**Hand-over after the visit: racing fleet**

The customer runs drone-racing tracks and lends pilots its own machines, which its own benches repair. It wants a five-inch FPV racing quadcopter, flown by radio through live analogue video, and takes 2,000 a year.

What they need:
- 215 mm between motor axes on the diagonal, five-inch propellers.
- Their own packs: four cells, 14.8 V, 1.3 Ah, 75 x 35 x 35 mm, 0.18 kg, XT60 plug.
- 15.7 N of static thrust a rotor at 16 V. Heats last two minutes, with full throttle in bursts.
- Aim for 300 g without the pack; 375 g is the limit.
- Without the pack it must drop into a crate cell of 310 x 310 x 75 mm.
- Their cameras are 19 mm wide, with M2 threads in the sides. Pilots set the view by hand, from level to at least 40 degrees up.
- Video goes out at 5.8 GHz to goggles with circularly polarised aerials. The channel must be read and changed with the pack in place.
- Their spare circuit boards have M3 holes on a 30.5 mm square.
- A propeller changes at the trackside within a minute, with one spanner. A rotor must come out for cleaning with hand tools. They would rather renew a worn piece than a whole assembly.
- Outdoors in dry weather, 0 to 35 °C, with dust, grass and frequent crashes.

They will pay about 240 dollars each, without the pack.

On our side we have the usual small drone works: lathes, printers, mills and routers, grinding, a board line and assembly benches. Suppliers cover casting, moulding, laminates, sheet-metal work, stamping, springs, coatings and catalogue parts.

---

**Four discs on a 215 mm diagonal**

I start from flying weight. With the pack at 0.18 kg and the craft near 0.34 kg, I have 0.52 kg in the air. Four rotors at 15.7 N pull 62.8 N, so everything on board feels up to about 121 m/s², gravity included. The pack then drags on its mounting with 0.18 x 121 = 22 N. Each arm carries 15.7 N at its end, and crashes bring more than that.

The motors go at x = ±75 and y = ±77 mm, which gives the 215 mm diagonal. My propellers sweep 124.7 mm, so neighbouring discs clear by 25 mm side to side and 29 mm fore and aft. The swept outline is 275 x 279 mm and fits the crate cell.

Separate bolted arms would suit a customer who pays for repairs. They need a second plate over the body to clamp them: 39 x 50 x 2 mm of aluminium is 11 g before any screws, and I am already above the 300 g aim. I choose one X-shaped bottom plate, 5 mm thick with 10 mm arms. The price is that one bent arm costs the whole plate.

Carbon laminate is the habitual material and would save an estimated 14 g. The sheet costs more, and routing it needs dust extraction. The price aim decides for aluminium 7075-T6 in all six frame plates, routed and anodised. Solid, it would be too heavy, so I pocket the bottom plate from below and open a window under the boards. Two bars of 7 x 5 mm remain beside that window, and they are the weakest section. Each carries 15.7 x 77 = 1,209 N mm on 29.2 mm³, or 41 MPa, against a yield of about 500. Where the arm narrows to 10 mm, 44 mm out, the section modulus is 28.4 mm³, so one arm struck alone stays bent from roughly 500 x 28.4 / 63.5 = 220 N at the motor. If both motors at one end are struck together, the bars yield first, at about 500 x 29.2 / 77 = 190 N each.

**Pack below, boards between, aerial behind**

A pack on the roof would be 35 mm wide and would cover the channel display and button, which sit at the left of the top board. The pack therefore hangs underneath, strapped to a 2 mm battery plate that four spacers hold 3 mm below the frame, so the strap can pass. A chloroprene pad keeps the pack from sliding. The craft lands on its pack, and a punctured cell can burn. A tough tray round the pack's underside and ends, held by the same strap, must take the blows; drop tests have to set its thickness, and it adds mass.

The boards stack on the 30.5 mm square. The speed controller is lowest, close to the motor leads. The flight controller stands above it on four rubber bobbins 8 mm high, with no screw running through from frame to gyro. The video transmitter is a half board on the two left columns. The stack takes 3 + 1.6 + 8 + 1.6 + 5 + 1 = 20.2 mm. Posts of 30 mm leave 9.8 mm above it for the display, plugs and coaxial pigtail.

Two side plates hold the camera on M2 screws. One pair is the pivot and the other runs in arc slots that end the travel at level and at 45 degrees. Wave washers keep the friction. The side plates and a small antenna plate stand on feet in the bottom plate. Their shoulders are 0.04 mm proud of the posts at each end, so the roof clamps them and they need no brackets. An outer pair of slots takes the side plates changed over, 25 mm apart. A taller camera would need its own clearance check.

For circular polarisation I use a pagoda aerial: three etched glass-epoxy discs on a semi-rigid coaxial stem, with soft TPU guards. The discs are still plain in the model: their copper tracks have to be drawn for the hand of polarisation of the customer's goggles, which I must ask. With its jack upright in the roof, the plug would end at 57 mm and the same 33 mm of stem would bring the head to about 92 mm, too tall for the cell. I put the jack in the antenna plate, facing back, and bend the stem up by 34 degrees. The top of the guard is then 64 mm above the strap's underside.

**A motor that comes apart**

A bought motor is quicker to design in. I make ours so that the customer can stock bases, bells and bearings separately. The stator is 22 mm across and 6 mm high, with twelve teeth, seven turns each in delta, and fourteen magnets across a 0.2 mm gap. At 2,600 rpm a volt the torque constant is 9.549 / 2,600 = 3.67 mN m an ampere. That gives 0.110 N m at the 30 A continuous rating and 0.147 N m at the 40 A limit.

I expect about 13 N of static thrust at 40 A. Torque rises in step with thrust, so 15.7 N needs 0.147 x 15.7 / 13 = 0.178 N m, or 48 A. The speed controller doesn't give that. I keep 15.7 N as the load for the structure and report the shortfall.

The laminations are stamped from 0.35 mm sheet, 17 to a stack. Sheet of 0.2 mm would cut the eddy loss to about a third but needs 30 sheets a stack, and the price aim decides against it.

Two 684 bearings sit in the turned motor base with a step between them. If the shaft were pressed through both, every cleaning would load the balls. I grind it to 3.99 mm for a 4 mm bore, so it slides, and a shim and E-clip hold it from below. Upward thrust goes through clip, shim and lower bearing into the step. To clean a rotor, the bench takes out four motor screws, tips the motor up on its leads, removes the clip and pulls the bell out.

The propellers are moulded in polycarbonate, two of each hand. Each is clamped by one M5 nut of 8 mm across flats. Clockwise rotors have left-hand threads, so drag tightens every nut; black and silver nuts tell the hands apart.

**Wires and building order**

Three leads leave each motor under the rim of its base and run along the arm in a braided sleeve to the controller's front or rear edge, where they are soldered. The battery leads leave on the right. The camera's lead has a loop for its tilt.

Clinch nuts go into the bottom plate first, then the built motors. Four screws from below, locked by 3 mm spacers, make fixed studs for the speed controller. The other boards follow, then battery plate, camera bay, antenna plate, posts and roof, and the propellers last. Four screws open the roof again.

**What the targets get**

- 215 mm diagonal, five-inch propellers: met.
- Their pack and plug: met. The craft has an XT60, and the 200 mm strap needs 2 x (35 + 38.5) = 147 mm round pack and plate. The battery plate's side bars see 45 MPa at 22 N, against about 500.
- 15.7 N a rotor: missed, about 13 N at the current limit. The frame carries 15.7 N. The speed controller must give a motor 48 A in bursts, though all four at once get only about 36 A each at 14.8 V, or 44 A on a full pack. Even that is 13 x 44 / 40 = 14.3 N, so for 15.7 N on all four together the propeller and winding have to be worked out anew. The thrust at 16 V, the controller's heat and the windings', the voltage left and the plug at 4 x 44 = 176 A have to be tested.
- Two-minute heats: to be tested. At a 30 A average, 1.3 Ah lasts 2.6 minutes.
- Mass: I estimate 340 g, to be weighed. The 375 g limit leaves 35 g for the tray and the stronger controller, and must be checked with both on; the 300 g aim is missed. Carbon would win back only about 14 of those 40 g, so I ask the customer: may it stay above 300 g?
- Crate cell: met, 275 x 279 x 64 mm in 310 x 310 x 75; the tray comes off with the pack.
- Camera: met, 19 mm wide, level to 45 degrees.
- Flown by radio: a 2.4 GHz receiver is on board; its range and its match with the customer's transmitters are to be tested.
- Video: the channel is read and set with the pack on, met: display and button sit 14 and 16 mm left of centre, beside a roof of 11 mm half width. Circular polarisation is still missing until the discs have their copper tracks; the aerial's performance is then to be tested.
- 30.5 mm boards: met, the M3 columns stand on that square.
- Propeller with one spanner: met; the minute is to be timed. Rotor out with hand tools: met.
- Renewing single pieces: met for propellers and rotors, and for a bent arm at the price of the whole bottom plate. That plate is one piece: 16 motor, 4 post, 4 stack and 4 battery-plate screws, 28 in all, free it downward with nothing unsoldered. A new motor base also means soldering three leads.
- Crashes: missed for the pack, which a landing can puncture. The tray's material, its walls and its hold under the strap have to be worked out, then drop-tested.
- Dust, the rest of the craft in crashes, and 0 to 35 °C: to be tested. The bearings have shields, but the windings are open.
- 240 dollars at 2,000 a year: not costed; bought parts and our hours, with 8,000 motors among them, have to be added up before release. Aluminium plates, thicker laminations and moulded propellers serve it.

The weak spot to measure first is the speed controller's heat, with about 144 A in all at 14.8 V and 176 A on a full pack, so full throttle is for bursts only. The plug bears 60 A continuously, against those 176 A, which are also 135 times the pack's 1.3 Ah. The flight controller needs a limit on the total current, set by what plug and pack bear in a burst; the pack's rating has to come from the customer. There is no fuse or switch; pulling the plug isolates the craft.

The model below still has a bare pack, the 40 A limit, a propeller and winding that fall short of the thrust, and plain aerial discs. I won't release it until all of these are changed.

design.py (build123d, millimetres) builds the pieces and their assembly, and ends with product, the parts list, where each made piece names the folder of its shop programs. Its other words: bodies: what moves as one, the first standing still; joins: how the copies of a body hold; joints: a tree, each at 0 in the pose drawn; holds_by: the pair that keeps a setting, or hand, or load; stops: copies that meet at the end of a range; cables: drawn only; order: each copy with the way it comes from, and how far; show: about six seconds of the product at work; in_place: wound, tied or threaded where it sits; yearly: how many are made in a year; spec: the ratings, loads, sizes and flows of such a product; drives: what moves each axis; tools: tool points with their payload; balances: it walks, flies, swims or balances. Part 1 of 2:

FILE: design.py
"""Tero Q215 five-inch FPV racing quadcopter. x to the right, y forward, z up."""
from functools import cache
from math import atan2, cos, degrees, hypot, radians, sin, tan

from build123d import *


# ---------------------------------------------------------------- frame
PLATE_STOCK = "aluminium 7075-T6"
PLATE_FINISH = "#2b2c2e anodised"
MOTOR_X, MOTOR_Y = 75, 77
ARM_LENGTH, ARM_ANGLE = hypot(MOTOR_X, MOTOR_Y), degrees(atan2(MOTOR_Y, MOTOR_X))
PLATE_T, TOP_T, SIDE_T, THIN_T = 5, 2, 3, 2
STRAP_T, STRAP_W, STRAP_GAP = 1.5, 16, 3  # the webbing is drawn tight, without a pack
BATTERY_PAD, PAD_T = (32, 38, 3), 1.5  # width, length and corner of the non-slip seat of the pack
BATTERY_Z = STRAP_T + PAD_T
PLATE_Z = BATTERY_Z + THIN_T + STRAP_GAP
DECK_Z = PLATE_Z + PLATE_T
POST_D, POST_H, POST_THREAD = 5, 30, 7  # height of the body
POST_KNURL = 11  # a band at each end, to hold it by and to keep a cable tie from turning
ROOF_Z = DECK_Z + POST_H
M3_CLEAR, M2_CLEAR, M3_CORE = 3.2, 2.2, 2.5
CSK_D, CSK_RIM = 6, 0.2  # DIN 7991 M3 head
POSTS = [(side * x, y) for x, y in ((13.6, 41.2), (10.6, -35.4)) for side in (-1, 1)]
STACK_PITCH = 30.5  # standard 30.5 x 30.5 M3 board pattern
COLUMNS = [(sx * STACK_PITCH / 2, sy * STACK_PITCH / 2) for sx in (-1, 1) for sy in (-1, 1)]
ROOT_NUT_R, PRESS_NUT_HOLE, PRESS_NUT_D, PRESS_NUT_H = 30.5, 4.2, 5.6, 1.5  # M3 self-clinching nut
WAIST_X, NOSE_X, TAIL_X = 19.5, 17.6, 15
ARM_EDGE = [(30, 6.5, 20), (44, 5, 60), (90, 5, 5)]  # along the arm, half width, corner radius
PAD_EDGE = [(-9.8, 12.7, 6), (-1, 10.5, 8), (5.1, 10.5, 4), (9.2, 14.6, 1.5), (14.6, 9.2, 1.5), (10.5, 5.1, 4)]  # from the motor's axis
NOSE_EDGE = [(NOSE_X, 26.6, 2.5), (NOSE_X, 45.2, 4), (10.6, 45.2, 2), (7.8, 36.6, 2)]
TAIL_EDGE = [(TAIL_X, -24.2, 4.5), (TAIL_X, -39.8, 4), (8.5, -39.8, 3), (5, -34.8, 3)]
TAIL_WINDOW = (13, 6, -24.5)  # width, length, y
MOTOR_HOLES = [(d / 2 * cos(radians(a)), d / 2 * sin(radians(a))) for d, a in ((19, 45), (16, 135), (19, 225), (16, 315))]  # standard 16 x 19 M3 pattern
CLIP_RELIEF = 8
SKIN_T, MOTOR_SEAT_T, POCKET_R = 1, 2, 1.6  # the bottom plate is pocketed from below: what stays over a pocket and under a motor, and the least corner
ARM_POCKET = [(36, 1.7, POCKET_R), (91, 3.5, POCKET_R)]  # as ARM_EDGE; the walls thicken toward the root, with the bending moment
MOTOR_POCKET = [(-15.3, 4.8, POCKET_R), (-9.4, 11.3, 4.8), (-1.1, 9.3, 9), (5.6, 9.3, 5), (9.2, 12.9, POCKET_R), (12.9, 9.2, POCKET_R), (9.3, 5.6, 5)]  # as PAD_EDGE
NOSE_POCKET = [(9.5, 19.5, POCKET_R), (16, 27.3, POCKET_R), (7.8, 27.3, POCKET_R), (7.8, 35.4, POCKET_R)]
TAIL_POCKET = [(7.7, -20, POCKET_R), (13.5, -26, 2), (13.5, -31.8, POCKET_R), (7.7, -31.8, POCKET_R)]
STACK_WINDOW = [(7.5, -17, 3), (12.5, -10, 3), (12.5, 10, 3), (8.5, 15, 3)]  # under the speed controller; a ring of full thickness joins the arms

TOP_NOSE = [(6.3, 30.5, 2), (11, 45.7, 1.5), (17.1, 43.3, 4), (17.1, 27.5, 0)]
TOP_WAIST = (10.6, -8)
TOP_TAIL = [(19.5, -48.6, 1.5), (12.4, -55.6, 1.5), (0, -46.3, 2.5)]
FRONT_WINDOW = [(2.6, 25.8, 1), (6.2, 20.3, 4), (0, 2.2, 1)]
REAR_WINDOW = [(0, -7, 1), (4.4, -20.8, 8), (3, -28.3, 1.2)]
SIDE_WINDOW = [(6.3, 12.4, 0.9), (1.5, -2, 8), (6.3, -16.4, 0.9)]
TAB_T, TAB_L, FOOT_L, FOOT_H, TAB_PLAY = 2, 2.9, 6, 4, 0.1
SLOT_W, SLOT_ENDS = TAB_T + TAB_PLAY, 1.6  # a round-ended slot is so much longer than the tab whose corners it stops
CORNER_HOLE = 1  # drilled at each corner of a mortise, so that the foot bears on its flat ends
NIP = 0.04  # the shoulders of the upright plates stand so far past each end of the posts, and the top plate clamps them
SHOULDER_LOW, SHOULDER_HIGH = DECK_Z - NIP, ROOF_Z + NIP
CAMERA_SLOTS = [10.5, 14.5]  # side plates inside for a 19 mm camera; changed over and outside, with a longer cross post, for a 25 mm one
TIE_SLOT = (5.7, -27.6, 5, 2.2)
AERIAL_SLOT = (6, -41.2, 4.7, 3.3)
BULKHEAD_Y, BULKHEAD_W, BULKHEAD_TAB = -31.4, 14, 4  # the antenna plate
BATTERY_EDGE = [(17, 9, 3), (27.5, 20.6, 3), (21, 27.4, 3), (13.5, 20, 3)]
BATTERY_WINDOW = (26, 32, 3)  # width, length and corner; the pad covers it

# ---------------------------------------------------------------- camera
CAMERA_W, CAMERA_T, CAMERA_TILT, CAMERA_MOST = 19, 4.5, 40, 45
CAMERA_Y, CAMERA_Z, LOCK_R, CAMERA_THREAD = 32, DECK_Z + 17.5, 6, 5.2
WASHER_T = 0.5  # wave spring, as fitted
LENS_D, LENS_NECK, LENS_REACH = 11, 8, 13  # M8 x 0.5 lens mount
SIDE_EDGE = [(27.5, SHOULDER_LOW, 0), (27.5, DECK_Z + 9, 3), (23.5, DECK_Z + 16, 3), (23.5, SHOULDER_HIGH, 0)]
SIDE_FRONT = 38.5
CROSS_Y, CROSS_Z = 35, DECK_Z + 4

# ---------------------------------------------------------------- 2206 motor, from the top of its arm
BELL_D, FLANGE_T, FLANGE_RIM_R, WIRE_NOTCH = 27.4, 3.5, 12.3, 2.6
VENT_R, VENT_AT, VENT_CORNER = 6, 12.7, 1.5
BOSS_D, TUBE_D, TUBE_TOP, STEP_D = 12.6, 11, 12.3, 7.8
BEARING_BORE, BEARING_D, BEARING_W, INNER_RING_D = 4, 9, 4, 5.6  # 684ZZ
BALL_D, BALL_CIRCLE, RING_GAP = 1.3, 6.5, 0.05  # inside the bearing
BEARING_SEAT = BEARING_D - 0.006  # a light press, M7
STATOR_Z, STATOR_D, STATOR_BORE, YOKE_D = 6, 22, 11.04, 13.6
KEY_D = 1  # a notch in the bore, under a tooth, clocks the sheets on the keyed stacking mandrel
LAMINATION_T, LAMINATIONS = 0.35, 17
STATOR_H = LAMINATION_T * LAMINATIONS
TEETH, TOOTH_W, SHOE_R, SLOT_MOUTH = 12, 1.8, 10.2, 1.4
COAT, WIRE_D, LAYERS = 0.15, 0.6, (5, 2)  # epoxy on the stack; 0.55 wire over its enamel; turns of the first layer, and of the second in its grooves
POLES, AIR_GAP, MAGNET_T, MAGNET_H, MAGNET_ARC, GLUE = 14, 0.2, 1.47, 7, 20, 0.03
RING_BORE = STATOR_D + 2 * (AIR_GAP + MAGNET_T + GLUE)
RING_Z, RING_H, SPIGOT_H, PRESS = 4.3, 9.2, 1, 0.04
RIM_Z = RING_Z + RING_H
MAGNET_TOP = RIM_Z - SPIGOT_H
MAGNET_Z = MAGNET_TOP - MAGNET_H
FINGER_H, FINGER_PLAY, POCKET_ARC = 1.2, 0.1, MAGNET_ARC + 0.3  # a finger of the bell top stands between each two magnets, and leads the ring on
RIM_H, RIM_BORE, CEILING_Z, SPOKE_END_Z = 1, 22.6, 14.7, 15.6
SPOKES, SPOKE_ARC, WINDOW_R, WINDOW_CORNER = 5, 23, 6.4, 1.1
SEAT_D, SEAT_Z = 12.4, 18
STUD_D, STUD_PITCH, STUD_ROOT, THREAD_Z, STUD_TOP = 5, 0.8, 0.4, 24, 32  # M5 propeller stud
DIMPLE_D = 1.8  # in the end of a left-hand stud
BELL_BOSS_D, NOSE_H = 10, 0.5  # the boss takes the shaft, and its nose bears on the upper inner ring
PIN_HOLE, PIN_PRESS, PIN_TOP, PIN_HOLE_TOP = 3, 0.025, 16.3, 16.9  # an h6 pin in an H7 hole, 0.008 tight at least, holds the bell against the thrust; the hole ends below the stud, which stays solid
SHAFT_PLAY = 0.01  # ground to 4 f6, a sliding fit in its bearings
PIN_D, SHAFT_D = PIN_HOLE + PIN_PRESS, BEARING_BORE - SHAFT_PLAY
SHIM_T, CLIP_T, CLIP_GROOVE, SHAFT_END = 0.3, 0.6, 3.2, -2  # the shim is picked to leave 0.05 of end float
CHAMFER = 0.3

# ---------------------------------------------------------------- 5048 propeller
HUB_D, HUB_H, HUB_BORE, HUB_DRAFT, BORE_DRAFT, BORE_LEAD, BLADES, ROOT_FILLET = 13.5, 7, 5.05, 1.5, 0.6, 0.4, 3, 0.7
HUB_POCKET = (4.6, 1.5, 30, 5)  # radius, width, arc, depth; between the blades, so that each root stands on a solid web
CAMBER = 0.04
FULLNESS = {0: 0, 0.04: 0.5, 0.12: 0.85, 0.35: 1, 0.65: 0.9, 0.88: 0.72, 0.96: 0.45, 1: 0}  # share of the chord: share of the thickness
BLADE = [  # radius, leading edge, trailing edge, height of the leading edge, blade angle, thickness, and that of the edges, which must fill
    (3, 4.7, -4.7, 5, 17, 3, 1.9), (6, 4.8, -5.1, 5.2, 19, 2.8, 1.6), (9, 4.9, -6.2, 5.5, 21.5, 2.4, 1.2), (14, 4.9, -8.6, 6, 23.5, 2, 0.9), (19, 5, -10.5, 6.4, 24, 1.75, 0.8),
    (24, 5.2, -11, 6.6, 24, 1.6, 0.8), (30, 5.4, -10.3, 6.6, 24, 1.5, 0.8), (36, 5.5, -9.3, 6.5, 24, 1.4, 0.8), (42, 5.4, -8.2, 6.4, 23.5, 1.35, 0.8),
    (47, 5.2, -7.4, 6.3, 22.5, 1.35, 0.8), (52, 4.7, -6.7, 6.1, 20.5, 1.3, 0.8), (55.5, 3.6, -6.3, 5.7, 19.5, 1.3, 0.8), (58, 1.7, -6.3, 5.1, 18.5, 1.3, 0.8),
    (60, -0.7, -6.4, 4.3, 18, 1.3, 0.8), (61.3, -3, -6.5, 3.6, 17.5, 1.3, 0.8), (62, -4.9, -6.6, 3, 17, 1.3, 0.8)]
NUT_H, NUT_FLANGE, INSERT_D, INSERT_Z, INSERT_H = 6.8, 11.4, 6.8, 5.4, 1.1
ROTORS = {  # side, end, hand (1 anticlockwise), angle of a blade, angle of a spoke
    "front left": (-1, 1, -1, 7, 12), "front right": (1, 1, 1, 96, 0), "rear right": (1, -1, -1, 108, 6), "rear left": (-1, -1, 1, 103, 60)}

# ---------------------------------------------------------------- electronics
BOARD_T, VTX_T, SPACER_D = 1.6, 1, 6
ESC_SPACER, VTX_SPACER, SPACER_AF, SPACER_STUD = 3, 5, 5, 4
DAMPER_H, DAMPER_END = 8, 2.5  # a rubber bobbin between two tapped brass ends: each board is screwed tight to its own end
ESC_Z = DECK_Z + ESC_SPACER
FC_Z = ESC_Z + BOARD_T + DAMPER_H
VTX_Z = FC_Z + BOARD_T + VTX_SPACER
ESC_W, ESC_CORNER, ESC_TAB = 38.5, 4, (23.5, 15.4)  # tab: reach, width
FC_W, FC_CORNER, VTX_EDGE = 36, 2.5, 3
PHASE_X, PHASE_Y, SUPPLY_PAD = (10, 6, 2), 17.5, (19.8, 3.8)
SOCKET_DEPTH, SOCKET_H, PLUG_OUT = 4.3, 2.9, 1.8  # JST SH, 1 mm pitch
SOCKETS = {  # ways, x and y of the mouth, the way it faces, height of its foot, upside down
    "esc": (8, -17.4, 3, 180, ESC_Z + BOARD_T, False), "fc esc": (8, -17, -3.5, 180, FC_Z, True),
    "fc vtx": (4, -7.5, 17, 90, FC_Z + BOARD_T, False), "vtx": (4, -1.3, 16.4, 90, VTX_Z + VTX_T, False),
    "fc camera": (3, 7, 17, 90, FC_Z + BOARD_T, False), "fc receiver": (3, -6.5, -17, 270, FC_Z + BOARD_T, False)}
USB_AT, DISPLAY_AT, BUTTON_AT, MMCX_AT = (18.6, 7.7), (-13.9, 0.6), (-15.7, -9.1), (0, -18.4)
MMCX_W, MMCX_L = 3.6, 7
RECEIVER, RECEIVER_Z, TAPE_T = (21.5, 3.5, 12), DECK_Z + 9, 0.8
AERIAL_D, AERIAL_SWING, AERIAL_Z = 0.8, 60, (DECK_Z + 10, DECK_Z + 4)  # each aerial lies along the tail of a cable tie on a rear post
TIE_W, TIE_T, TIE_HEAD, TIE_REACH = 2.5, 1, 4, 29
SLEEVE_FROM, SLEEVE_TO, SLEEVE_W, SLEEVE_H, SLEEVE_RISE = 33, 91, 8.8, 3, 2
MOTOR_WIRE, SIGNAL_WIRE, LEAD_WIRE, PIGTAIL = 1.7, 0.7, 3.5, 1.8
PIGTAIL_STRAIGHT, PIGTAIL_BEND, PIGTAIL_TURN = 9, 10, 30  # its heat shrink
XT60, XT60_PITCH, XT60_AT, XT60_TURN, SHRINK_L = (16, 15.5, 8.1), 7.2, (76.6, 1.2), 2, 13.5

# ---------------------------------------------------------------- pagoda antenna, 5.8 GHz
SMA_Z, SMA_D, SMA_HOLE, SMA_AF, SMA_NUT, SMA_PLUG = DECK_Z + 22.7, 6.35, 6.5, 8, 2, 9  # 1/4-36 SMA bulkhead
SMA_WASHER_D, SMA_WASHER_T = 10, 0.5
STEM_D, DIELECTRIC_D, CORE_D, JACKET_D = 3.58, 2.98, 0.9, 4.1  # RG402
STEM_KNEE, STEM_BEND, STEM_RISE, STEM_SWING, STEM_L = -54, 14, 34, 11.5, 33
JACKET_L, BAND_D, BAND_FROM, BAND_L = 12.5, 4.6, -49.2, 4.7  # the jacket and its band end so far past the knee
DISC_T, DISC_D, CHOKE_D, DISC_GAP, CHOKE_DROP = 1, 20, 10, 3, 15
GUARD_WALL, GUARD_LIP, GUARD_BEAD, GUARD_STRETCH = 1, 1.3, 0.35, 0.08
GUARD_FLARE, GUARD_WAIST, GUARD_SEAM = 0.2, 0.3, 0.15

BASE = (Align.CENTER, Align.CENTER, Align.MIN)
HANGING = (Align.CENTER, Align.CENTER, Align.MAX)


def polar(r, angle):
    return r * cos(radians(angle)), r * sin(radians(angle))


def on_arm(along, across):
    """A point of the front right arm."""
    return tuple(Vector(along, across).rotate(Axis.Z, ARM_ANGLE))[:2]


def both_sides(half):
    """Corners of an outline from those of its right half."""
    return half + [(-x, y, r) for x, y, r in reversed(half) if x]


def both_flanks(half):
    """Corners of an outline along an arm, from those of its left half."""
    return half + [(s, -t, r) for s, t, r in reversed(half)]


def rounded(sketch, corners):
    """The outline with its corners (x, y, radius) rounded."""
    face = sketch.faces()[0]
    for x, y, r in corners:
        if r:
            face = face.fillet_2d(r, [face.vertices().sort_by_distance((x, y, 0))[0]])
    return face if face.normal_at().Z > 0 else -face


def outline(corners):
    """A face of straight edges through corners (x, y, radius)."""
    points, edges, ends = [Vector(x, y) for x, y, _ in corners], [], []
    for k, (here, (*_, r)) in enumerate(zip(points, corners)):
        a, b = (points[k - 1] - here).normalized(), (points[(k + 1) % len(points)] - here).normalized()
        cut = r / tan(radians(a.get_angle(b)) / 2)
        ends.append((here + a * cut, here + b * cut))
        if r:
            edges.append(Edge.make_tangent_arc(ends[-1][0], -a, ends[-1][1]))
    face = Face(Wire(edges + [Edge.make_line(ends[k - 1][1], ends[k][0]) for k in range(len(ends))]))
    return face if face.normal_at().Z > 0 else -face


def section(*points):
    """Half section (radius, height) of a round piece."""
    return Face(Wire.make_polygon([(r, 0, z) for r, z in points]))


def mirrored(x, y):
    return [(-x, y), (x, y)]


ROOT_NUTS = [(sx * on_arm(ROOT_NUT_R, 0)[0], sy * on_arm(ROOT_NUT_R, 0)[1]) for sx, sy, *_ in ROTORS.values()]
ARMS = [Location((sx * MOTOR_X, sy * MOTOR_Y, 0), (0, 0, degrees(atan2(sy * MOTOR_Y, sx * MOTOR_X)))) for sx, sy, *_ in ROTORS.values()]
PAD_HOLES = [tuple((arm * Pos(x, y)).position)[:2] for arm in ARMS for x, y in MOTOR_HOLES]


# ================================================================ frame plates
MORTISES = [*[(*p, SLOT_W, FOOT_L + TAB_PLAY) for x in CAMERA_SLOTS for p in mirrored(x, CAMERA_Y)], (0, BULKHEAD_Y, FOOT_L + TAB_PLAY, SLOT_W)]  # x, y, width, length
ARM_POCKETS = [(both_flanks([(s - ARM_LENGTH, t, r) for s, t, r in ARM_POCKET]), PLATE_T - SKIN_T), (both_flanks(MOTOR_POCKET), PLATE_T - MOTOR_SEAT_T)]  # corners from the motor's axis, depth
BODY_POCKETS = [both_sides(NOSE_POCKET), TAIL_POCKET, [(-x, y, r) for x, y, r in TAIL_POCKET]]


@cache
def make_bottom_plate():
    edge = ARM_EDGE + [(ARM_LENGTH + s, t, r) for s, t, r in PAD_EDGE]
    arm = [(*on_arm(s, -t), r) for s, t, r in edge] + [(*on_arm(s, t), r) for s, t, r in reversed(edge[1:])]
    quarter = [(WAIST_X, 9.8, 2)] + arm
    half = TAIL_EDGE[::-1] + [(x, -y, r) for x, y, r in reversed(quarter)] + quarter + NOSE_EDGE
    with BuildPart() as plate:
        with BuildSketch():
            add(outline(both_sides(half)))
            add(outline(both_sides(STACK_WINDOW)), mode=Mode.SUBTRACT)
            with Locations((0, TAIL_WINDOW[2])):
                RectangleRounded(*TAIL_WINDOW[:2], 2, mode=Mode.SUBTRACT)
            for x, y, width, length in MORTISES:
                with Locations((x, y)):
                    Rectangle(width, length, mode=Mode.SUBTRACT)
                    with GridLocations(width, length, 2, 2):
                        Circle(CORNER_HOLE / 2, mode=Mode.SUBTRACT)
        extrude(amount=PLATE_T)
        for corners, depth in ARM_POCKETS:
            with BuildSketch():
                with Locations(ARMS):
                    add(outline(corners))
            extrude(amount=depth, mode=Mode.SUBTRACT)
        with BuildSketch():
            add([outline(corners) for corners in BODY_POCKETS])
        extrude(amount=PLATE_T - SKIN_T, mode=Mode.SUBTRACT)
        with Locations(PAD_HOLES + POSTS + COLUMNS):
            Hole(M3_CLEAR / 2)
        with Locations(ROOT_NUTS):
            Hole(PRESS_NUT_HOLE / 2)
        with Locations(ARMS):
            Hole(CLIP_RELIEF / 2)
    return plate.part


@cache
def make_top_plate():
    nose, tail = [p[:2] for p in TOP_NOSE], [p[:2] for p in TOP_TAIL]
    with BuildSketch() as blank:
        with BuildLine():
            Polyline((0, nose[0][1]), *nose)
            ThreePointArc(nose[-1], TOP_WAIST, tail[0])
            Polyline(*tail)
            mirror(about=Plane.YZ)
        make_face()
    with BuildPart() as plate:
        with BuildSketch():
            add(rounded(blank.sketch, both_sides(TOP_NOSE + TOP_TAIL)))
            for window in (both_sides(FRONT_WINDOW), both_sides(REAR_WINDOW), SIDE_WINDOW, [(-x, y, r) for x, y, r in SIDE_WINDOW]):
                add(outline(window), mode=Mode.SUBTRACT)
            with Locations([p for x in CAMERA_SLOTS for p in mirrored(x, CAMERA_Y)]):
                SlotOverall(TAB_L + SLOT_ENDS, SLOT_W, rotation=90, mode=Mode.SUBTRACT)
            with Locations(mirrored(*TIE_SLOT[:2])):
                SlotOverall(*TIE_SLOT[2:], rotation=90, mode=Mode.SUBTRACT)
            with Locations((0, BULKHEAD_Y)):
                SlotOverall(BULKHEAD_TAB + SLOT_ENDS, SLOT_W, mode=Mode.SUBTRACT)
            for side in (-1, 1):
                with Locations((side * AERIAL_SLOT[0], AERIAL_SLOT[1])):
                    SlotOverall(*AERIAL_SLOT[2:], rotation=-45 * side, mode=Mode.SUBTRACT)
        extrude(amount=TOP_T)
        with Locations([(x, y, TOP_T) for x, y in POSTS]):
            CounterSinkHole(M3_CLEAR / 2, CSK_D / 2, counter_sink_angle=90)
    return plate.part


def tab(middle, length, root, reach):
    """Corners of a tab, in the order of rising x."""
    return [(middle - length / 2, root, 0), (middle - length / 2, root + reach, 0), (middle + length / 2, root + reach, 0), (middle + length / 2, root, 0)]


RELIEF_D = 1.6


def reliefs(middle, length, root, reach):
    """Centres of the cutter's reliefs at a tab's root, so that its shoulders seat."""
    return [(middle + side * (length + RELIEF_D) / 2, root) for side in (-1, 1)]


SIDE_TABS = [(CAMERA_Y, TAB_L, SHOULDER_HIGH, TOP_T - NIP), (CAMERA_Y, FOOT_L, SHOULDER_LOW, -FOOT_H)]
BULKHEAD_TABS = [(0, BULKHEAD_TAB, SHOULDER_HIGH, TOP_T - NIP), (0, FOOT_L, SHOULDER_LOW, -FOOT_H)]


@cache
def make_right_side_plate():
    """Lies on its inner face: x is the craft's y, and y its height."""
    with BuildPart() as plate:
        with BuildSketch():
            add(outline(SIDE_EDGE + tab(*SIDE_TABS[0]) + [(SIDE_FRONT, SHOULDER_HIGH, 0), (SIDE_FRONT, SHOULDER_LOW, 0)] + tab(*SIDE_TABS[1])[::-1]))
            with Locations([p for t in SIDE_TABS for p in reliefs(*t)]):
                Circle(RELIEF_D / 2, mode=Mode.SUBTRACT)
            SlotArc(Edge.make_circle(LOCK_R, Plane((CAMERA_Y, CAMERA_Z, 0)), 90, 90 + CAMERA_MOST), M2_CLEAR, mode=Mode.SUBTRACT)
        extrude(amount=SIDE_T)
        for middle, length, root, reach in SIDE_TABS:  # the tabs are thinned to their slots
            with Locations((middle, root + reach / 2, TAB_T)):
                Box(length + RELIEF_D, abs(reach), SIDE_T, align=BASE, mode=Mode.SUBTRACT)
        with Locations((CAMERA_Y, CAMERA_Z)):
            Hole(M2_CLEAR / 2)
        with Locations((CROSS_Y, CROSS_Z)):
            Hole(M3_CLEAR / 2)
    return plate.part


@cache
def make_left_side_plate():
    with BuildPart() as plate:
        add(make_right_side_plate())
        mirror(about=Plane.YZ, mode=Mode.REPLACE)
    return plate.part


@cache
def make_antenna_plate():
    """Lies flat: y is the craft's height."""
    w = BULKHEAD_W / 2
    with BuildPart() as plate:
        with BuildSketch():
            add(outline([(-w, SHOULDER_HIGH, 1)] + tab(*BULKHEAD_TABS[0]) + [(w, SHOULDER_HIGH, 1), (w, SHOULDER_LOW, 1)] + tab(*BULKHEAD_TABS[1])[::-1] + [(-w, SHOULDER_LOW, 1)]))
            with Locations([p for t in BULKHEAD_TABS for p in reliefs(*t)]):
                Circle(RELIEF_D / 2, mode=Mode.SUBTRACT)
        extrude(amount=THIN_T)
        with Locations((0, SMA_Z)):
            Hole(SMA_HOLE / 2)
    return plate.part


@cache
def make_battery_plate():
    """Lies with the pack's side up."""
    with BuildPart() as plate:
        with BuildSketch():
            add(outline(both_sides([(x, -y, r) for x, y, r in reversed(BATTERY_EDGE)] + BATTERY_EDGE)))
            RectangleRounded(*BATTERY_WINDOW, mode=Mode.SUBTRACT)
        extrude(amount=THIN_T)
        with Locations([(x, y, THIN_T) for x, y in ROOT_NUTS]):
            CounterSinkHole(M3_CLEAR / 2, CSK_D / 2, counter_sink_angle=90)
    return plate.part


@cache
def make_battery_pad():
    with BuildPart() as pad:
        with BuildSketch():
            RectangleRounded(*BATTERY_PAD)
        extrude(amount=PAD_T)
    return pad.part


def post(length):
    with BuildPart() as bar:
        Cylinder(POST_D / 2, length, align=BASE)
        chamfer(bar.edges().filter_by(GeomType.CIRCLE), CHAMFER)
        Hole(M3_CORE / 2)
        with Locations((0, 0, length), Location((0, 0, 0), (180, 0, 0))):
            Hole(1.5, POST_THREAD)  # M3
    return bar.part


@cache
def make_post():
    return post(POST_H)


@cache
def make_cross_post():
    return post(CAMERA_W)


# ================================================================ motor
def vent():
    """One of the four cooling windows between the arms of the motor's base."""
    face = (Face(Wire.make_circle(VENT_R, Plane((VENT_AT, 0, 0)))) & Face(Wire.make_circle(FLANGE_RIM_R, Plane.XY.rotated((0, 0, 180))))).faces()[0]
    return face.fillet_2d(VENT_CORNER, [v for v in face.vertices() if abs(v.Y) > 1])


@cache
def make_motor_base():
    seat, c = BEARING_SEAT / 2, 0.2
    with BuildPart() as base:
        revolve(section((seat + c, 0), (BELL_D / 2 - CHAMFER, 0), (BELL_D / 2, CHAMFER), (BELL_D / 2, FLANGE_T), (BOSS_D / 2, FLANGE_T), (BOSS_D / 2, STATOR_Z),
                        (TUBE_D / 2, STATOR_Z), (TUBE_D / 2, TUBE_TOP - CHAMFER), (TUBE_D / 2 - CHAMFER, TUBE_TOP), (seat + c, TUBE_TOP), (seat, TUBE_TOP - c),
                        (seat, TUBE_TOP - BEARING_W), (STEP_D / 2, TUBE_TOP - BEARING_W), (STEP_D / 2, BEARING_W), (seat, BEARING_W), (seat, c)))
        window = vent()
        with BuildSketch():
            with PolarLocations(0, 4):
                add(window)
        extrude(amount=FLANGE_T, dir=(0, 0, 1), mode=Mode.SUBTRACT)
        with PolarLocations(VENT_AT, 4):  # the leads pass under the rim
            Cylinder(VENT_R, WIRE_NOTCH, align=BASE, mode=Mode.SUBTRACT)
        with Locations(MOTOR_HOLES):
            Hole(1.5)  # M3
    return base.part


def stator_slot():
    """Corners of the winding slot on the x axis, out to beyond the stator."""
    pitch = 180 / TEETH
    flank = [tuple(Vector(r, -TOOTH_W / 2).rotate(Axis.Z, pitch))[:2] for r in (YOKE_D / 2, SHOE_R)]
    half = [(*flank[0], 0.3), (*flank[1], 0.3), (SHOE_R + 0.2, SLOT_MOUTH / 2, 0), (STATOR_D / 2 + 0.5, SLOT_MOUTH / 2, 0)]
    return [(x, -y, r) for x, y, r in half] + half[::-1]


KEY_AT = polar(STATOR_BORE / 2, 180 / TEETH)


@cache
def make_stator_lamination():
    slot = outline(stator_slot())
    with BuildPart() as sheet:
        with BuildSketch():
            Circle(STATOR_D / 2)
            Circle(STATOR_BORE / 2, mode=Mode.SUBTRACT)
            with Locations(KEY_AT):
                Circle(KEY_D / 2, mode=Mode.SUBTRACT)
            with PolarLocations(0, TEETH):
                add(slot, mode=Mode.SUBTRACT)
        extrude(amount=LAMINATION_T)
    return sheet.part


def make_stator_coat():
    """Insulates the slots and both ends of the stack, and leaves its bore, its seat and the pole faces bare; z = 0 is the stack's underside."""
    slot = outline(stator_slot())
    lined = Face(slot.outer_wire().offset_2d(-COAT))
    with BuildPart() as coat:
        for opening, bottom, height, mode in ((lined, -COAT, STATOR_H + 2 * COAT, Mode.ADD), (slot, 0, STATOR_H, Mode.SUBTRACT)):
            with BuildSketch(Plane.XY.offset(bottom)):
                Circle(STATOR_D / 2)
                Circle(BOSS_D / 2 + 0.1, mode=Mode.SUBTRACT)
                with PolarLocations(0, TEETH):
                    add(opening, mode=Mode.SUBTRACT)
            extrude(amount=height, dir=(0, 0, 1), mode=mode)
    return coat.part


@cache
def make_winding():
    """Twelve coils on the coated teeth, and the ring of links between them; the origin is the middle of the stack."""
    flank, bend, pitch, (first, second) = TOOTH_W / 2 + COAT, 0.3, WIRE_D - 0.02, LAYERS  # the turns are drawn bedded into each other
    start, end = YOKE_D / 2 + COAT + WIRE_D / 2, STATOR_H / 2 + COAT + bend
    lower = [(start + k * pitch, flank + WIRE_D / 2) for k in range(first)]
    upper = [(x - pitch / 2, y + pitch * sin(radians(60))) for x, y in lower[first - second:]]
    with BuildPart() as coil:
        with BuildSketch(Plane.YZ.offset(start), mode=Mode.PRIVATE) as window:
            RectangleRounded(2 * flank, 2 * end, bend)
        with BuildSketch():
            with Locations(lower + upper):
                Circle(WIRE_D / 2)
            Polygon((lower[0][0], flank), (lower[-1][0], flank), lower[-1], *upper[::-1], *lower[first - second - 1::-1], align=None)
        sweep(path=Plane.YZ.offset(start) * window.sketch_local.wire())
    with BuildPart() as winding:
        with PolarLocations(0, TEETH, start_angle=180 / TEETH):
            add(coil.part)
        with Locations((0, 0, -end - WIRE_D)):
            Torus(start, WIRE_D / 2 + 0.1)
    return winding.part


@cache
def make_rotor_ring():
    c = 0.2
    with BuildPart() as ring:
        revolve(section((RING_BORE / 2, 0), (BELL_D / 2 - c, 0), (BELL_D / 2, c), (BELL_D / 2, RING_H), (RING_BORE / 2 + c, RING_H), (RING_BORE / 2, RING_H - c)))
    return ring.part


@cache
def make_magnet():
    r = STATOR_D / 2 + AIR_GAP
    with BuildPart() as magnet:
        revolve(section((r, 0), (r + MAGNET_T, 0), (r + MAGNET_T, MAGNET_H), (r, MAGNET_H)), revolution_arc=MAGNET_ARC)
    return magnet.part


def bell_window():
    """The opening between two spokes, out to beyond the rim."""
    a, b, far = SPOKE_ARC / 2, 360 / SPOKES - SPOKE_ARC / 2, BELL_D / 2 + 3
    face = Face(Wire([Edge.make_circle(WINDOW_R, start_angle=a, end_angle=b), *Wire.make_polygon([polar(WINDOW_R, b), polar(far, b), polar(far, a), polar(WINDOW_R, a)], close=False).edges()]))
    return rounded(face, [(*polar(WINDOW_R, t), WINDOW_CORNER) for t in (a, b)])


def spoke_edge(r, aside=0, below=0):
    """A point on the upper edge of the spoke on the x axis, or so far into the window beside it and below it."""
    height = SEAT_Z + (SPOKE_END_Z - SEAT_Z) * (2 * r - SEAT_D) / (BELL_D - SEAT_D)
    return Vector(r, aside, height - below).rotate(Axis.Z, SPOKE_ARC / 2)


BEVEL_FROM, BEVEL_TO, BEVEL_TIP = WINDOW_R + WINDOW_CORNER, BELL_D / 2 + 0.5, 0.4  # the bevel runs from the window's corner out; its cutter's tip runs so far beside the spoke


def spoke_bevel():
    """What a 90 degree cutter takes from one edge of a spoke."""
    depth = BEVEL_TIP + CHAMFER
    groove = Face(Wire.make_polygon([spoke_edge(BEVEL_FROM, BEVEL_TIP, depth), spoke_edge(BEVEL_FROM, BEVEL_TIP + 1, depth - 1), spoke_edge(BEVEL_FROM, BEVEL_TIP - 1, depth - 1)]))
    return Solid.extrude(groove, spoke_edge(BEVEL_TO) - spoke_edge(BEVEL_FROM))


def make_putty():
    """Each bell gets what it needs, at its light spot, on the balancing machine: grade G6.3, 0.03 g mm."""
    r = RING_BORE / 2
    with BuildPart() as putty:
        revolve(section((r, RING_Z + 0.1), (r, MAGNET_Z), (r - 1.2, MAGNET_Z), (r - 0.7, RING_Z + 0.4)), revolution_arc=MAGNET_ARC)
    return putty.part


def bell_top(dimple):
    spigot, finger, foot, c = (RING_BORE + PRESS) / 2, (RING_BORE - FINGER_PLAY) / 2, MAGNET_TOP - FINGER_H, 0.2
    hole, nose, window = PIN_HOLE / 2, INNER_RING_D / 2, bell_window()
    with BuildPart() as top:
        revolve(section((0, STUD_TOP), (STUD_D / 2 - 0.6, STUD_TOP), (STUD_D / 2, STUD_TOP - 0.6), (STUD_D / 2, SEAT_Z), (SEAT_D / 2, SEAT_Z), (BELL_D / 2, SPOKE_END_Z),
                        (BELL_D / 2, RIM_Z), (spigot, RIM_Z), (spigot, MAGNET_TOP + c), (finger, MAGNET_TOP), (finger, foot + c), (finger - c, foot), (RIM_BORE / 2, foot),
                        (RIM_BORE / 2, CEILING_Z), (BELL_BOSS_D / 2, CEILING_Z), (BELL_BOSS_D / 2, TUBE_TOP + NOSE_H), (nose, TUBE_TOP + NOSE_H), (nose, TUBE_TOP),
                        (hole + c, TUBE_TOP), (hole, TUBE_TOP + c), (hole, PIN_HOLE_TOP), (0, PIN_HOLE_TOP)))
        fillet(top.edges().filter_by(GeomType.CIRCLE).filter_by_position(Axis.Z, SEAT_Z, SEAT_Z).sort_by(SortBy.RADIUS)[0], STUD_ROOT)
        with BuildSketch(Plane.XY.offset(RIM_Z + RIM_H)):
            with PolarLocations(0, SPOKES):
                add(window)
        extrude(amount=SEAT_Z, mode=Mode.SUBTRACT)
        pocket = revolve(section((RIM_BORE / 2 - 1, foot), (BELL_D / 2, foot), (BELL_D / 2, MAGNET_TOP), (RIM_BORE / 2 - 1, MAGNET_TOP)), revolution_arc=POCKET_ARC, mode=Mode.PRIVATE)
        with PolarLocations(0, POLES, start_angle=(MAGNET_ARC - POCKET_ARC) / 2):
            add(pocket, mode=Mode.SUBTRACT)
        bevel = spoke_bevel()
        with PolarLocations(0, SPOKES):
            add([bevel, mirror(bevel, Plane.XZ, mode=Mode.PRIVATE)], mode=Mode.SUBTRACT)
        if dimple:
            with Locations((0, 0, STUD_TOP)):
                Cone(0, DIMPLE_D / 2, DIMPLE_D / 2, align=HANGING, mode=Mode.SUBTRACT)
    return top.part


@cache
def make_bell_top_cw():
    return bell_top(dimple=True)  # left-hand M5


@cache
def make_bell_top_ccw():
    return bell_top(dimple=False)  # right-hand M5


GROOVE_TOP, GROOVE_W = -SHIM_T, CLIP_T + 0.05  # DIN 6799 3.2


@cache
def make_motor_shaft():
    r, p, low = SHAFT_D / 2, PIN_D / 2, GROOVE_TOP - GROOVE_W
    with BuildPart() as shaft:
        revolve(section((0, SHAFT_END), (r - CHAMFER, SHAFT_END), (r, SHAFT_END + CHAMFER), (r, low), (CLIP_GROOVE / 2, low), (CLIP_GROOVE / 2, GROOVE_TOP), (r, GROOVE_TOP),
                        (r, TUBE_TOP), (p, TUBE_TOP), (p, PIN_TOP - CHAMFER), (p - CHAMFER, PIN_TOP), (0, PIN_TOP)))
    return shaft.part


# ================================================================ propeller
def blade_line(row, side):
    """Points across the blade from the leading edge: side 1 is its back, -1 its face, 0 the camber line."""
    x, lead, trail, high, angle, thick, edge = row
    chord = lead - trail
    return [Vector(x, lead - s * chord, high - chord * (s * tan(radians(angle)) - 4 * CAMBER * s * (1 - s)) + side * (edge + (thick - edge) * f) / 2) for s, f in FULLNESS.items()]


def blade_spline(row, side):
    return Edge.make_spline(blade_line(row, side), parameters=list(FULLNESS))


def blade_section(row):
    back, face = blade_spline(row, 1), blade_spline(row, -1)
    return Wire([back, Edge.make_line(back @ 1, face @ 1), face, Edge.make_line(face @ 0, back @ 0)])


@cache
def make_propeller_ccw():
    blade = Solid.make_loft([blade_section(row) for row in BLADE])
    lean, (radius, width, arc, depth) = HUB_H / 2 * tan(radians(HUB_DRAFT)), HUB_POCKET
    with BuildPart() as prop:
        revolve(section((0, 0), (HUB_D / 2 - lean, 0), (HUB_D / 2, HUB_H / 2), (HUB_D / 2 - lean, HUB_H), (0, HUB_H)))
        with PolarLocations(0, BLADES):
            add(blade)
        fillet([e for e in prop.edges().filter_by(GeomType.BSPLINE) if hypot(*tuple(e @ 0.5)[:2]) < HUB_D / 2 + 0.05], ROOT_FILLET)
        with BuildSketch():
            with PolarLocations(0, BLADES, start_angle=180 / BLADES):
                SlotArc(Edge.make_circle(radius, start_angle=-arc / 2, end_angle=arc / 2), width)
        extrude(amount=depth, dir=(0, 0, 1), taper=HUB_DRAFT, mode=Mode.SUBTRACT)
        Cone(HUB_BORE / 2 + HUB_H * tan(radians(BORE_DRAFT)), HUB_BORE / 2, HUB_H, align=BASE, mode=Mode.SUBTRACT)
        Cone(HUB_BORE / 2 + BORE_LEAD + 0.1, HUB_BORE / 2, BORE_LEAD + 0.1, align=BASE, mode=Mode.SUBTRACT)  # clears the radius at the stud's root
    return prop.part


@cache
def make_propeller_cw():
    with BuildPart() as prop:
        add(make_propeller_ccw())
        mirror(about=Plane.XZ, mode=Mode.REPLACE)
    return prop.part


# ================================================================ boards
def board(corners, thickness, holes, d=M3_CLEAR):
    with BuildPart() as bare:
        with BuildSketch():
            add(outline(corners))
        extrude(amount=thickness)
        with Locations(holes):
            Hole(d / 2)
    return bare.part


@cache
def make_speed_controller():
    w, (reach, tab_w) = ESC_W / 2, ESC_TAB
    half = [(-w, w, ESC_CORNER), (w, w, ESC_CORNER), (w, tab_w / 2, 1), (reach, tab_w / 2, 1)]
    return board(half + [(x, -y, r) for x, y, r in reversed(half)], BOARD_T, COLUMNS)


@cache
def make_flight_controller():
    return board(both_sides([(FC_W / 2, -FC_W / 2, FC_CORNER), (FC_W / 2, FC_W / 2, FC_CORNER)]), BOARD_T, COLUMNS)


@cache
def make_video_transmitter():
    w = FC_W / 2
    return board([(-w, -w, FC_CORNER), (VTX_EDGE, -w, 1), (VTX_EDGE, w, 1), (-w, w, FC_CORNER)], VTX_T, COLUMNS[:2])


# ================================================================ antenna
def washer(outside, bore, height):
    with BuildPart() as ring:
        Cylinder(outside / 2, height, align=BASE)
        Hole(bore / 2)
    return ring.part


STEM_HOLE, CORE_HOLE = 3.7, 1


@cache
def make_antenna_top_disc():
    return washer(DISC_D, CORE_HOLE, DISC_T)

@cache
def make_antenna_ground_disc():
    return washer(DISC_D, STEM_HOLE, DISC_T)


@cache
def make_antenna_choke_disc():
    return washer(CHOKE_D, STEM_HOLE, DISC_T)


def guard_section(disc, height, flare):
    """A soft rim that is stretched over discs of that height; z = 0 is their top face."""
    r, out, low = (disc - GUARD_STRETCH) / 2, disc / 2 + GUARD_WALL, -height - 0.8
    return [(r - GUARD_LIP, 0), (r, 0), (r, -height), (r - GUARD_BEAD, -height - GUARD_BEAD), (r, low), (out + flare, low), (out, 0.2), (out - 0.6, 0.8), (r - GUARD_LIP, 0.8)]


HEAD_H = 2 * DISC_T + DISC_GAP
HEAD_GUARD, CHOKE_GUARD = guard_section(DISC_D, HEAD_H, GUARD_FLARE), guard_section(CHOKE_D, DISC_T, 0.03)


def guard_profile(corners, waist):
    """The section with its shoulder rounded, and its side hollowed by that much."""
    *inside, skirt, side, shoulder, lip = corners
    with BuildSketch(Plane.XZ) as profile:
        with BuildLine():
            Polyline(shoulder, lip, *inside, skirt)
            if waist:
                SagittaArc(skirt, side, waist)
            else:
                Line(skirt, side)
            TangentArc(shoulder, side, tangent=(1, 0))
        make_face()
    return profile.sketch


@cache
def make_antenna_guard():
    profile = guard_profile(HEAD_GUARD, GUARD_WAIST)
    with BuildPart() as guard:
        revolve(profile)
        revolve(Rot(0, 0, 179) * Pos(GUARD_SEAM, 0, 0) * profile, revolution_arc=2)
    return guard.part


@cache
def make_choke_guard():
    profile = guard_profile(CHOKE_GUARD, 0)
    with BuildPart() as guard:
        revolve(profile)
    return guard.part


SMA_FACE = BULKHEAD_Y - THIN_T / 2
STEM_START = Vector(0, SMA_FACE - SMA_NUT - 1 - SMA_PLUG, SMA_Z)
STEM_WAY = Vector(sin(radians(STEM_SWING)) * cos(radians(STEM_RISE)), -cos(radians(STEM_SWING)) * cos(radians(STEM_RISE)), sin(radians(STEM_RISE)))
STEM_TIP = Vector(0, STEM_KNEE, SMA_Z) + STEM_WAY * STEM_L


def along_stem(d, length, bore=0, start=STEM_START):
    """A round piece that follows the stem from the plug to that length past its knee."""
    knee = Vector(0, STEM_KNEE, SMA_Z)
    with BuildPart() as rod:
        with BuildLine():
            FilletPolyline(start, knee, knee + STEM_WAY * length, radius=STEM_BEND)
        with BuildSketch(Plane(start, z_dir=(0, -1, 0))):
            Circle(d / 2)
            if bore:
                Circle(bore / 2, mode=Mode.SUBTRACT)
        sweep()
    return rod.part


def make_antenna_stem():
    """The shield, which is cut back to the ground disc."""
    return along_stem(STEM_D, STEM_L - DISC_GAP, DIELECTRIC_D)


def make_antenna_dielectric():
    """Its bare end spaces the top disc from the ground disc and the shield."""
    return along_stem(DIELECTRIC_D, STEM_L, CORE_D)


def make_antenna_core():
    return along_stem(CORE_D, STEM_L + DISC_T)


def make_antenna_jacket():
    with BuildPart() as jacket:
        add(along_stem(JACKET_D, JACKET_L, STEM_D + 0.02))
        add(along_stem(BAND_D, BAND_L, STEM_D + 0.02, Vector(0, BAND_FROM, SMA_Z)))
    return jacket.part


def make_stem_solder():
    r = STEM_D / 2 + 0.01
    with BuildPart() as solder:
        revolve(section((r, 0), (r + 1, 0), (r + 0.9, 0.5), (r + 0.3, 1), (r, 1.8)))
    return solder.part


def make_feed_solder():
    with BuildPart() as solder:
        Sphere(CORE_HOLE, arc_size1=0, align=BASE)
    return solder.part


def hexagon(across_flats, height, bore):
    with BuildPart() as nut:
        with BuildSketch():
            RegularPolygon(across_flats / 2, 6, major_radius=False)
        extrude(amount=height)
        r, c = across_flats / 2, across_flats * 0.05
        revolve(section((bore / 2, 0), (r, 0), (r * 1.17, c), (r * 1.17, height - c), (r, height), (bore / 2, height)), mode=Mode.INTERSECT)
    return nut.part


def make_sma_plug():
    with BuildPart() as plug:
        add(hexagon(SMA_AF, SMA_PLUG - 2, SMA_D))
        with Locations((0, 0, SMA_PLUG - 4)):
            Cylinder(SMA_D / 2 + 0.2, 4, align=BASE)
    return plug.part


SMA_THREAD = THIN_T + SMA_NUT + 1 + SMA_PLUG - 4


def make_sma_bulkhead():
    """z = 0 is the face that bears on the plate."""
    with BuildPart() as jack:
        with Locations((0, 0, -2)):
            add(hexagon(SMA_AF, 2, 1))
            Cylinder(2, 1.7, align=HANGING)
            Cylinder(SMA_D / 2, SMA_THREAD + 2, align=BASE)
    return jack.part


# ================================================================ bought parts
def screw(d, length, head, drive):
    """head: its half section, from the shank to the axis; drive: width of the hexagon socket."""
    with BuildPart() as part:
        revolve(section((0, -length), (0.38 * d, -length), (d / 2, 0.12 * d - length), *head))
        with BuildSketch(Plane.XY.offset(head[-1][1])):
            RegularPolygon(drive / 2, 6, major_radius=False)
        extrude(amount=-0.37 * d, mode=Mode.SUBTRACT)
    return part.part


def button_screw(length):
    return screw(3, length, [(1.5, 0), (2.85, 0), (2.85, 0.25), (2.5, 0.8), (1.9, 1.3), (1.2, 1.65), (0, 1.65)], 2)


def countersunk_screw(length):
    return screw(3, length, [(1.5, 1.5 - CSK_D / 2 - CSK_RIM), (CSK_D / 2, -CSK_RIM), (CSK_D / 2, 0), (0, 0)], 2)


def make_camera_screw():
    return screw(2, 8, [(1, 0), (1.9, 0), (1.9, 1.8), (1.7, 2), (0, 2)], 1.5)


def make_press_nut():
    shank, r, h = PRESS_NUT_HOLE / 2 + PRESS, PRESS_NUT_D / 2, PRESS_NUT_H  # its knurled collar sinks into the plate, whose metal fills the undercut below it; both are left out
    with BuildPart() as nut:
        revolve(section((1.5, -h), (shank - 0.2, -h), (shank, 0.2 - h), (shank, 0), (r, 0), (r, h - CHAMFER), (r - CHAMFER, h), (1.5, h)))
    return nut.part


def make_propeller_nut():
    with BuildPart() as nut:
        add(hexagon(8, 5, STUD_D))
        revolve(section((2.5, 0), (NUT_FLANGE / 2, 0), (NUT_FLANGE / 2, 0.9), (3.9, 1.8), (3.9, 6.4), (3.6, NUT_H),
                        (3.1, NUT_H), (3.1, INSERT_Z + INSERT_H), (INSERT_D / 2, INSERT_Z + INSERT_H), (INSERT_D / 2, INSERT_Z), (2.5, INSERT_Z)))
    return nut.part


def make_bearing_outer_ring():
    with BuildPart() as ring:
        add(washer(BEARING_D, INNER_RING_D + 2 * RING_GAP, BEARING_W))
        with Locations((0, 0, BEARING_W / 2)):
            Torus(BALL_CIRCLE / 2, BALL_D / 2)  # the shields and the row of balls are drawn in one with this ring
    return ring.part


def make_bearing_inner_ring():
    with BuildPart() as ring:
        add(washer(INNER_RING_D, BEARING_BORE, BEARING_W))
        with Locations((0, 0, BEARING_W / 2)):
            Torus(BALL_CIRCLE / 2, BALL_D / 2 + RING_GAP, mode=Mode.SUBTRACT)  # the raceway, by which the balls hold it both ways
    return ring.part


def make_clip():
    with BuildPart() as clip:
        with BuildSketch():
            Circle(3.5)
            Circle(CLIP_GROOVE / 2, mode=Mode.SUBTRACT)
            Polygon((0, -1.35), (1.6, -1.35), (3.6, -2.2), (3.6, 2.2), (1.6, 1.35), (0, 1.35), align=None, mode=Mode.SUBTRACT)
        extrude(amount=CLIP_T)
    return clip.part


def make_damper():
    """The rubber between the two brass ends, hollowed for the screws' tips."""
    r, h = SPACER_AF / 2, DAMPER_H - 2 * DAMPER_END
    with BuildPart() as rubber:
        Cylinder(r, h, align=BASE)
        with Locations((0, 0, h), Location((0, 0, 0), (180, 0, 0))):
            Hole(1.6, 0.6)
    return rubber.part


def make_upper_spacer():
    with BuildPart() as spacer:
        add(hexagon(SPACER_AF, VTX_SPACER, 0))
        Cylinder(1.5, SPACER_STUD, align=HANGING)  # M3
        with Locations((0, 0, VTX_SPACER)):
            Hole(1.5, SPACER_STUD)
    return spacer.part


def make_strap():
    w, h = BATTERY_EDGE[0][0], THIN_T + PAD_T
    with BuildPart() as strap:
        with BuildSketch(Plane.XZ):
            RectangleRounded(2 * (w + STRAP_T), h + 2 * STRAP_T, STRAP_T)
            Rectangle(2 * w, h, mode=Mode.SUBTRACT)
        extrude(amount=STRAP_W / 2, both=True)
    return strap.part


TIE_TAIL = POST_D / 2 + TIE_T / 2 + TIE_HEAD


def make_aerial_tie():
    """Drawn tight round a post on the z axis, with its tail along x."""
    with BuildPart() as tie:
        Cylinder(POST_D / 2 + TIE_T, TIE_W)
        Box(TIE_REACH, TIE_T, TIE_W, align=(Align.MIN, Align.CENTER, Align.CENTER))
        with Locations((TIE_TAIL - TIE_HEAD / 2, 0, 0)):
            Box(TIE_HEAD, TIE_HEAD, TIE_HEAD)
        Hole(POST_D / 2)
    return tie.part


def make_aerial_shrink():
    """Holds the aerial on the upper edge of the tie's tail."""
    start, room, wall = TIE_TAIL + 5, AERIAL_D + 0.1, 0.3
    with BuildPart() as tube:
        with BuildSketch(Plane.YZ.offset(start)):
            with Locations((0, room / 2)):
                RectangleRounded(TIE_T + 2 * wall, TIE_W + room + 2 * wall, 2 * wall)
                Rectangle(TIE_T, TIE_W + room, mode=Mode.SUBTRACT)
        extrude(amount=TIE_REACH - start)
    return tube.part


def make_pigtail_shrink():
    """Leaves the bulkhead along y, and bends to the left."""
    with BuildPart() as tube:
        with BuildLine():
            straight = Line((0, 0), (0, PIGTAIL_STRAIGHT))
            JernArc(straight @ 1, straight % 1, PIGTAIL_BEND, PIGTAIL_TURN)
        with BuildSketch(Plane.XZ):
            Circle(PIGTAIL / 2 + 0.5)
            Circle(PIGTAIL / 2 + 0.1, mode=Mode.SUBTRACT)
        sweep()
    return tube.part


def make_sleeve():
    """Flattened braid along x, with its hot-cut ends flared."""
    length, wall, flare = SLEEVE_TO - SLEEVE_FROM, 0.35, 3
    with BuildPart() as sleeve:
        with BuildSketch(Plane.YZ.offset(flare)):
            SlotOverall(SLEEVE_W, SLEEVE_H)
        extrude(amount=length - 2 * flare)
        with BuildSketch(Plane.XY.offset(SLEEVE_H / 2)):  # the weave
            for y, lay in ((-2.4, 40), (-0.8, -40), (0.8, 40), (2.4, -40)):
                with Locations([(x * 1.6 + flare + 2, y) for x in range(31)]):
                    Rectangle(1.8, 0.4, rotation=lay)
        extrude(amount=-0.2, mode=Mode.SUBTRACT)
        for inner, end in ((flare, 0), (length - flare, length)):
            for x, w in ((inner, SLEEVE_W), (end, SLEEVE_W + 1.2)):
                with BuildSketch(Plane.YZ.offset(x)):
                    SlotOverall(w, SLEEVE_H)
            loft()
        with BuildSketch(Plane.YZ):
            SlotOverall(SLEEVE_W - 2 * wall, SLEEVE_H - 2 * wall)
        extrude(amount=length, mode=Mode.SUBTRACT)
    return sleeve.part


def make_motor_shrink():
    with BuildPart() as tube:
        with BuildSketch(Plane.YZ):
            SlotOverall(7.2, WIRE_NOTCH)
            SlotOverall(6.6, WIRE_NOTCH - 0.6, mode=Mode.SUBTRACT)
        extrude(amount=4.5)
    return tube.part


def make_camera_case():
    """The lens looks along z, and y is up in the image."""
    with BuildPart() as case:
        with BuildSketch(Plane.XY.offset(-CAMERA_T / 2)):
            RectangleRounded(CAMERA_W, CAMERA_W, 1.2)
        extrude(amount=CAMERA_T)
        fillet(case.edges().group_by(Axis.Z)[-1], 0.6)
        Cylinder(LENS_D / 2, CAMERA_T / 2 + 1.5, align=BASE)
        Hole(LENS_NECK / 2)
        with Locations([Location((side * CAMERA_W / 2, y, 0), (0, 90 * side, 0)) for side in (-1, 1) for y in (0, LOCK_R)]):
            Hole(1, CAMERA_THREAD)  # M2
    return case.part


def make_camera_lens():
    ring, head, r, n = CAMERA_T / 2 + 1.5, LENS_REACH - 3.8, LENS_D / 2, LENS_NECK / 2
    with BuildPart() as lens:
        revolve(section((0, 0), (n, 0), (n, ring), (4.8, ring), (4.8, ring + 1.6), (n, ring + 1.6), (n, head - 0.8), (r, head), (r, LENS_REACH - 0.6),
                        (r - 0.5, LENS_REACH), (3.9, LENS_REACH), (3.7, LENS_REACH - 0.4), (2, LENS_REACH - 0.1), (0, LENS_REACH)))
        with Locations((0, 0, ring)):  # the lock ring's knurl
            with PolarLocations(4.9, 20):
                Cylinder(0.35, 1.6, align=BASE, mode=Mode.SUBTRACT)
    return lens.part


CAMERA_BACK = -CAMERA_T / 2 - 1.6


def make_camera_board():
    with BuildPart() as back:
        with BuildSketch(Plane.XY.offset(CAMERA_BACK)):
            RectangleRounded(CAMERA_W - 1, CAMERA_W - 1, 1.5)
        extrude(amount=1.6)
        with Locations((0, -2, CAMERA_BACK)):
            Box(7, 7, 0.9, align=HANGING)
    return back.part


def make_socket(ways):
    """The mouth is at x = 0 and faces +x."""
    with BuildPart() as socket:
        Box(SOCKET_DEPTH, ways + 2, SOCKET_H, align=(Align.MAX, Align.CENTER, Align.MIN))
        with Locations((0, 0, SOCKET_H / 2)):
            Box(6, ways + 0.8, 1.9, mode=Mode.SUBTRACT)
    return socket.part


def make_plug(ways):
    with BuildPart() as plug:
        with Locations((-1.5, 0, SOCKET_H / 2)):
            Box(3, ways + 0.8 + PRESS, 1.9 + PRESS)
        with Locations((PLUG_OUT / 2, 0, SOCKET_H / 2)):
            Box(PLUG_OUT, ways + 1.4, 2.6)
    return plug.part


def make_usb_socket():
    """Micro-B; the mouth is at x = 0 and faces +x."""
    with BuildPart() as shell:
        with BuildSketch(Plane.YZ):
            Polygon((-2.9, 0), (2.9, 0), (3.7, 1), (3.7, 2.5), (-3.7, 2.5), (-3.7, 1), align=None)
        extrude(amount=-5)
        with BuildSketch(Plane.YZ):
            Polygon((-2.75, 0.3), (2.75, 0.3), (3.45, 1.1), (3.45, 2.2), (-3.45, 2.2), (-3.45, 1.1), align=None)
            with Locations((0, 1.6)):
                Rectangle(5, 0.6, mode=Mode.SUBTRACT)
        extrude(amount=-3.6, mode=Mode.SUBTRACT)
        with Locations((-2.4, -2.3, 2.5), (-2.4, 2.3, 2.5)):
            Box(1.3, 0.7, 0.8, mode=Mode.SUBTRACT)
        with Locations((-2.2, 0, 2.5)):
            Hole(0.9, 0.1)
        with Locations(Location((0, 0, 2.35), (0, -35, 0))):  # the mouth's flared lips
            Box(0.9, 6, 0.25)
        for side in (-1, 1):
            with Locations(Location((0, side * 3.6, 1.7), (0, 0, 35 * side))):
                Box(0.9, 0.25, 1)
    return shell.part


def make_display():
    with BuildPart() as display:
        Box(6.9, 10, 3, align=BASE)
        with BuildSketch(Plane.XY.offset(3)):
            with Locations([(0.15 * y, y) for y in (-2.4, 0, 2.4)]):
                SlotOverall(2, 0.5)
            with Locations([(x + 0.15 * y, y) for x in (-1.3, 1.3) for y in (-1.2, 1.2)]):
                SlotOverall(1.9, 0.5, rotation=81)
            with Locations((2.1, -2.4)):
                Circle(0.3)
        extrude(amount=-0.2, mode=Mode.SUBTRACT)
        with GridLocations(1.4, 10, 5, 2):  # its terminals, five at each end
            Cylinder(0.35, 3, align=BASE, mode=Mode.SUBTRACT)
    return display.part


def make_button():
    with BuildPart() as button:
        Box(2.8, 4.2, 1.4, align=BASE)
        with BuildSketch():
            SlotOverall(2.6, 1.6, rotation=90)
        extrude(amount=1.9)
    return button.part


def make_mmcx_socket():
    """The mouth is at y = 0 and faces -y."""
    with BuildPart() as socket:
        Box(MMCX_W, MMCX_L, MMCX_W, align=(Align.CENTER, Align.MIN, Align.CENTER))
        Cylinder(1.2, 5, rotation=(90, 0, 0), mode=Mode.SUBTRACT)
    return socket.part


def make_mmcx_plug():
    with BuildPart() as plug:
        Box(MMCX_W, MMCX_W, MMCX_W, align=(Align.CENTER, Align.MAX, Align.CENTER))
        Cylinder(1.205, 5, rotation=(90, 0, 0))
        with Locations((2, -MMCX_W / 2, 0)):
            Cylinder(1.2, 3, rotation=(0, 90, 0))
    return plug.part


def make_receiver():
    with BuildPart() as receiver:
        Box(*RECEIVER)
        fillet(receiver.edges().filter_by(Axis.X), 1)
    return receiver.part


def make_receiver_tape():
    with BuildPart() as tape:
        Box(BULKHEAD_W - 1, TAPE_T, RECEIVER[2] - 2)
    return tape.part


def make_xt60_housing():
    """The leads' end is at x = 0."""
    length, w, h = XT60
    with BuildPart() as housing:
        for wall, start, mode in ((0, 0, Mode.ADD), (0.9, 8.3, Mode.SUBTRACT)):
            y, z, c = w / 2 - wall, h / 2 - wall, 2.6 - wall / 2
            shape = outline([(y, -z, 0.5), (y, z, 0.5), (c - y, z, 0.5), (-y, z - c, 0.5), (-y, c - z, 0.5), (c - y, -z, 0.5)])
            with BuildSketch(Plane.YZ.offset(start)):
                add(shape)
            extrude(amount=length - start, mode=mode)
        fillet(housing.edges().group_by(Axis.X)[0], 0.4)
        with Locations((4.6, 0.8, h / 2), (4.6, 0.8, -h / 2)):  # ribbed finger recesses
            Box(5.2, 10, 0.8, mode=Mode.SUBTRACT)
            with GridLocations(0, 0.8, 1, 12):
                Box(5.2, 0.4, 1.1, mode=Mode.SUBTRACT)
        with Locations([Location((0, side * XT60_PITCH / 2, 0), (0, -90, 0)) for side in (-1, 1)]):
            CounterBoreHole(1.75, 2.7, 1.5)
    return housing.part
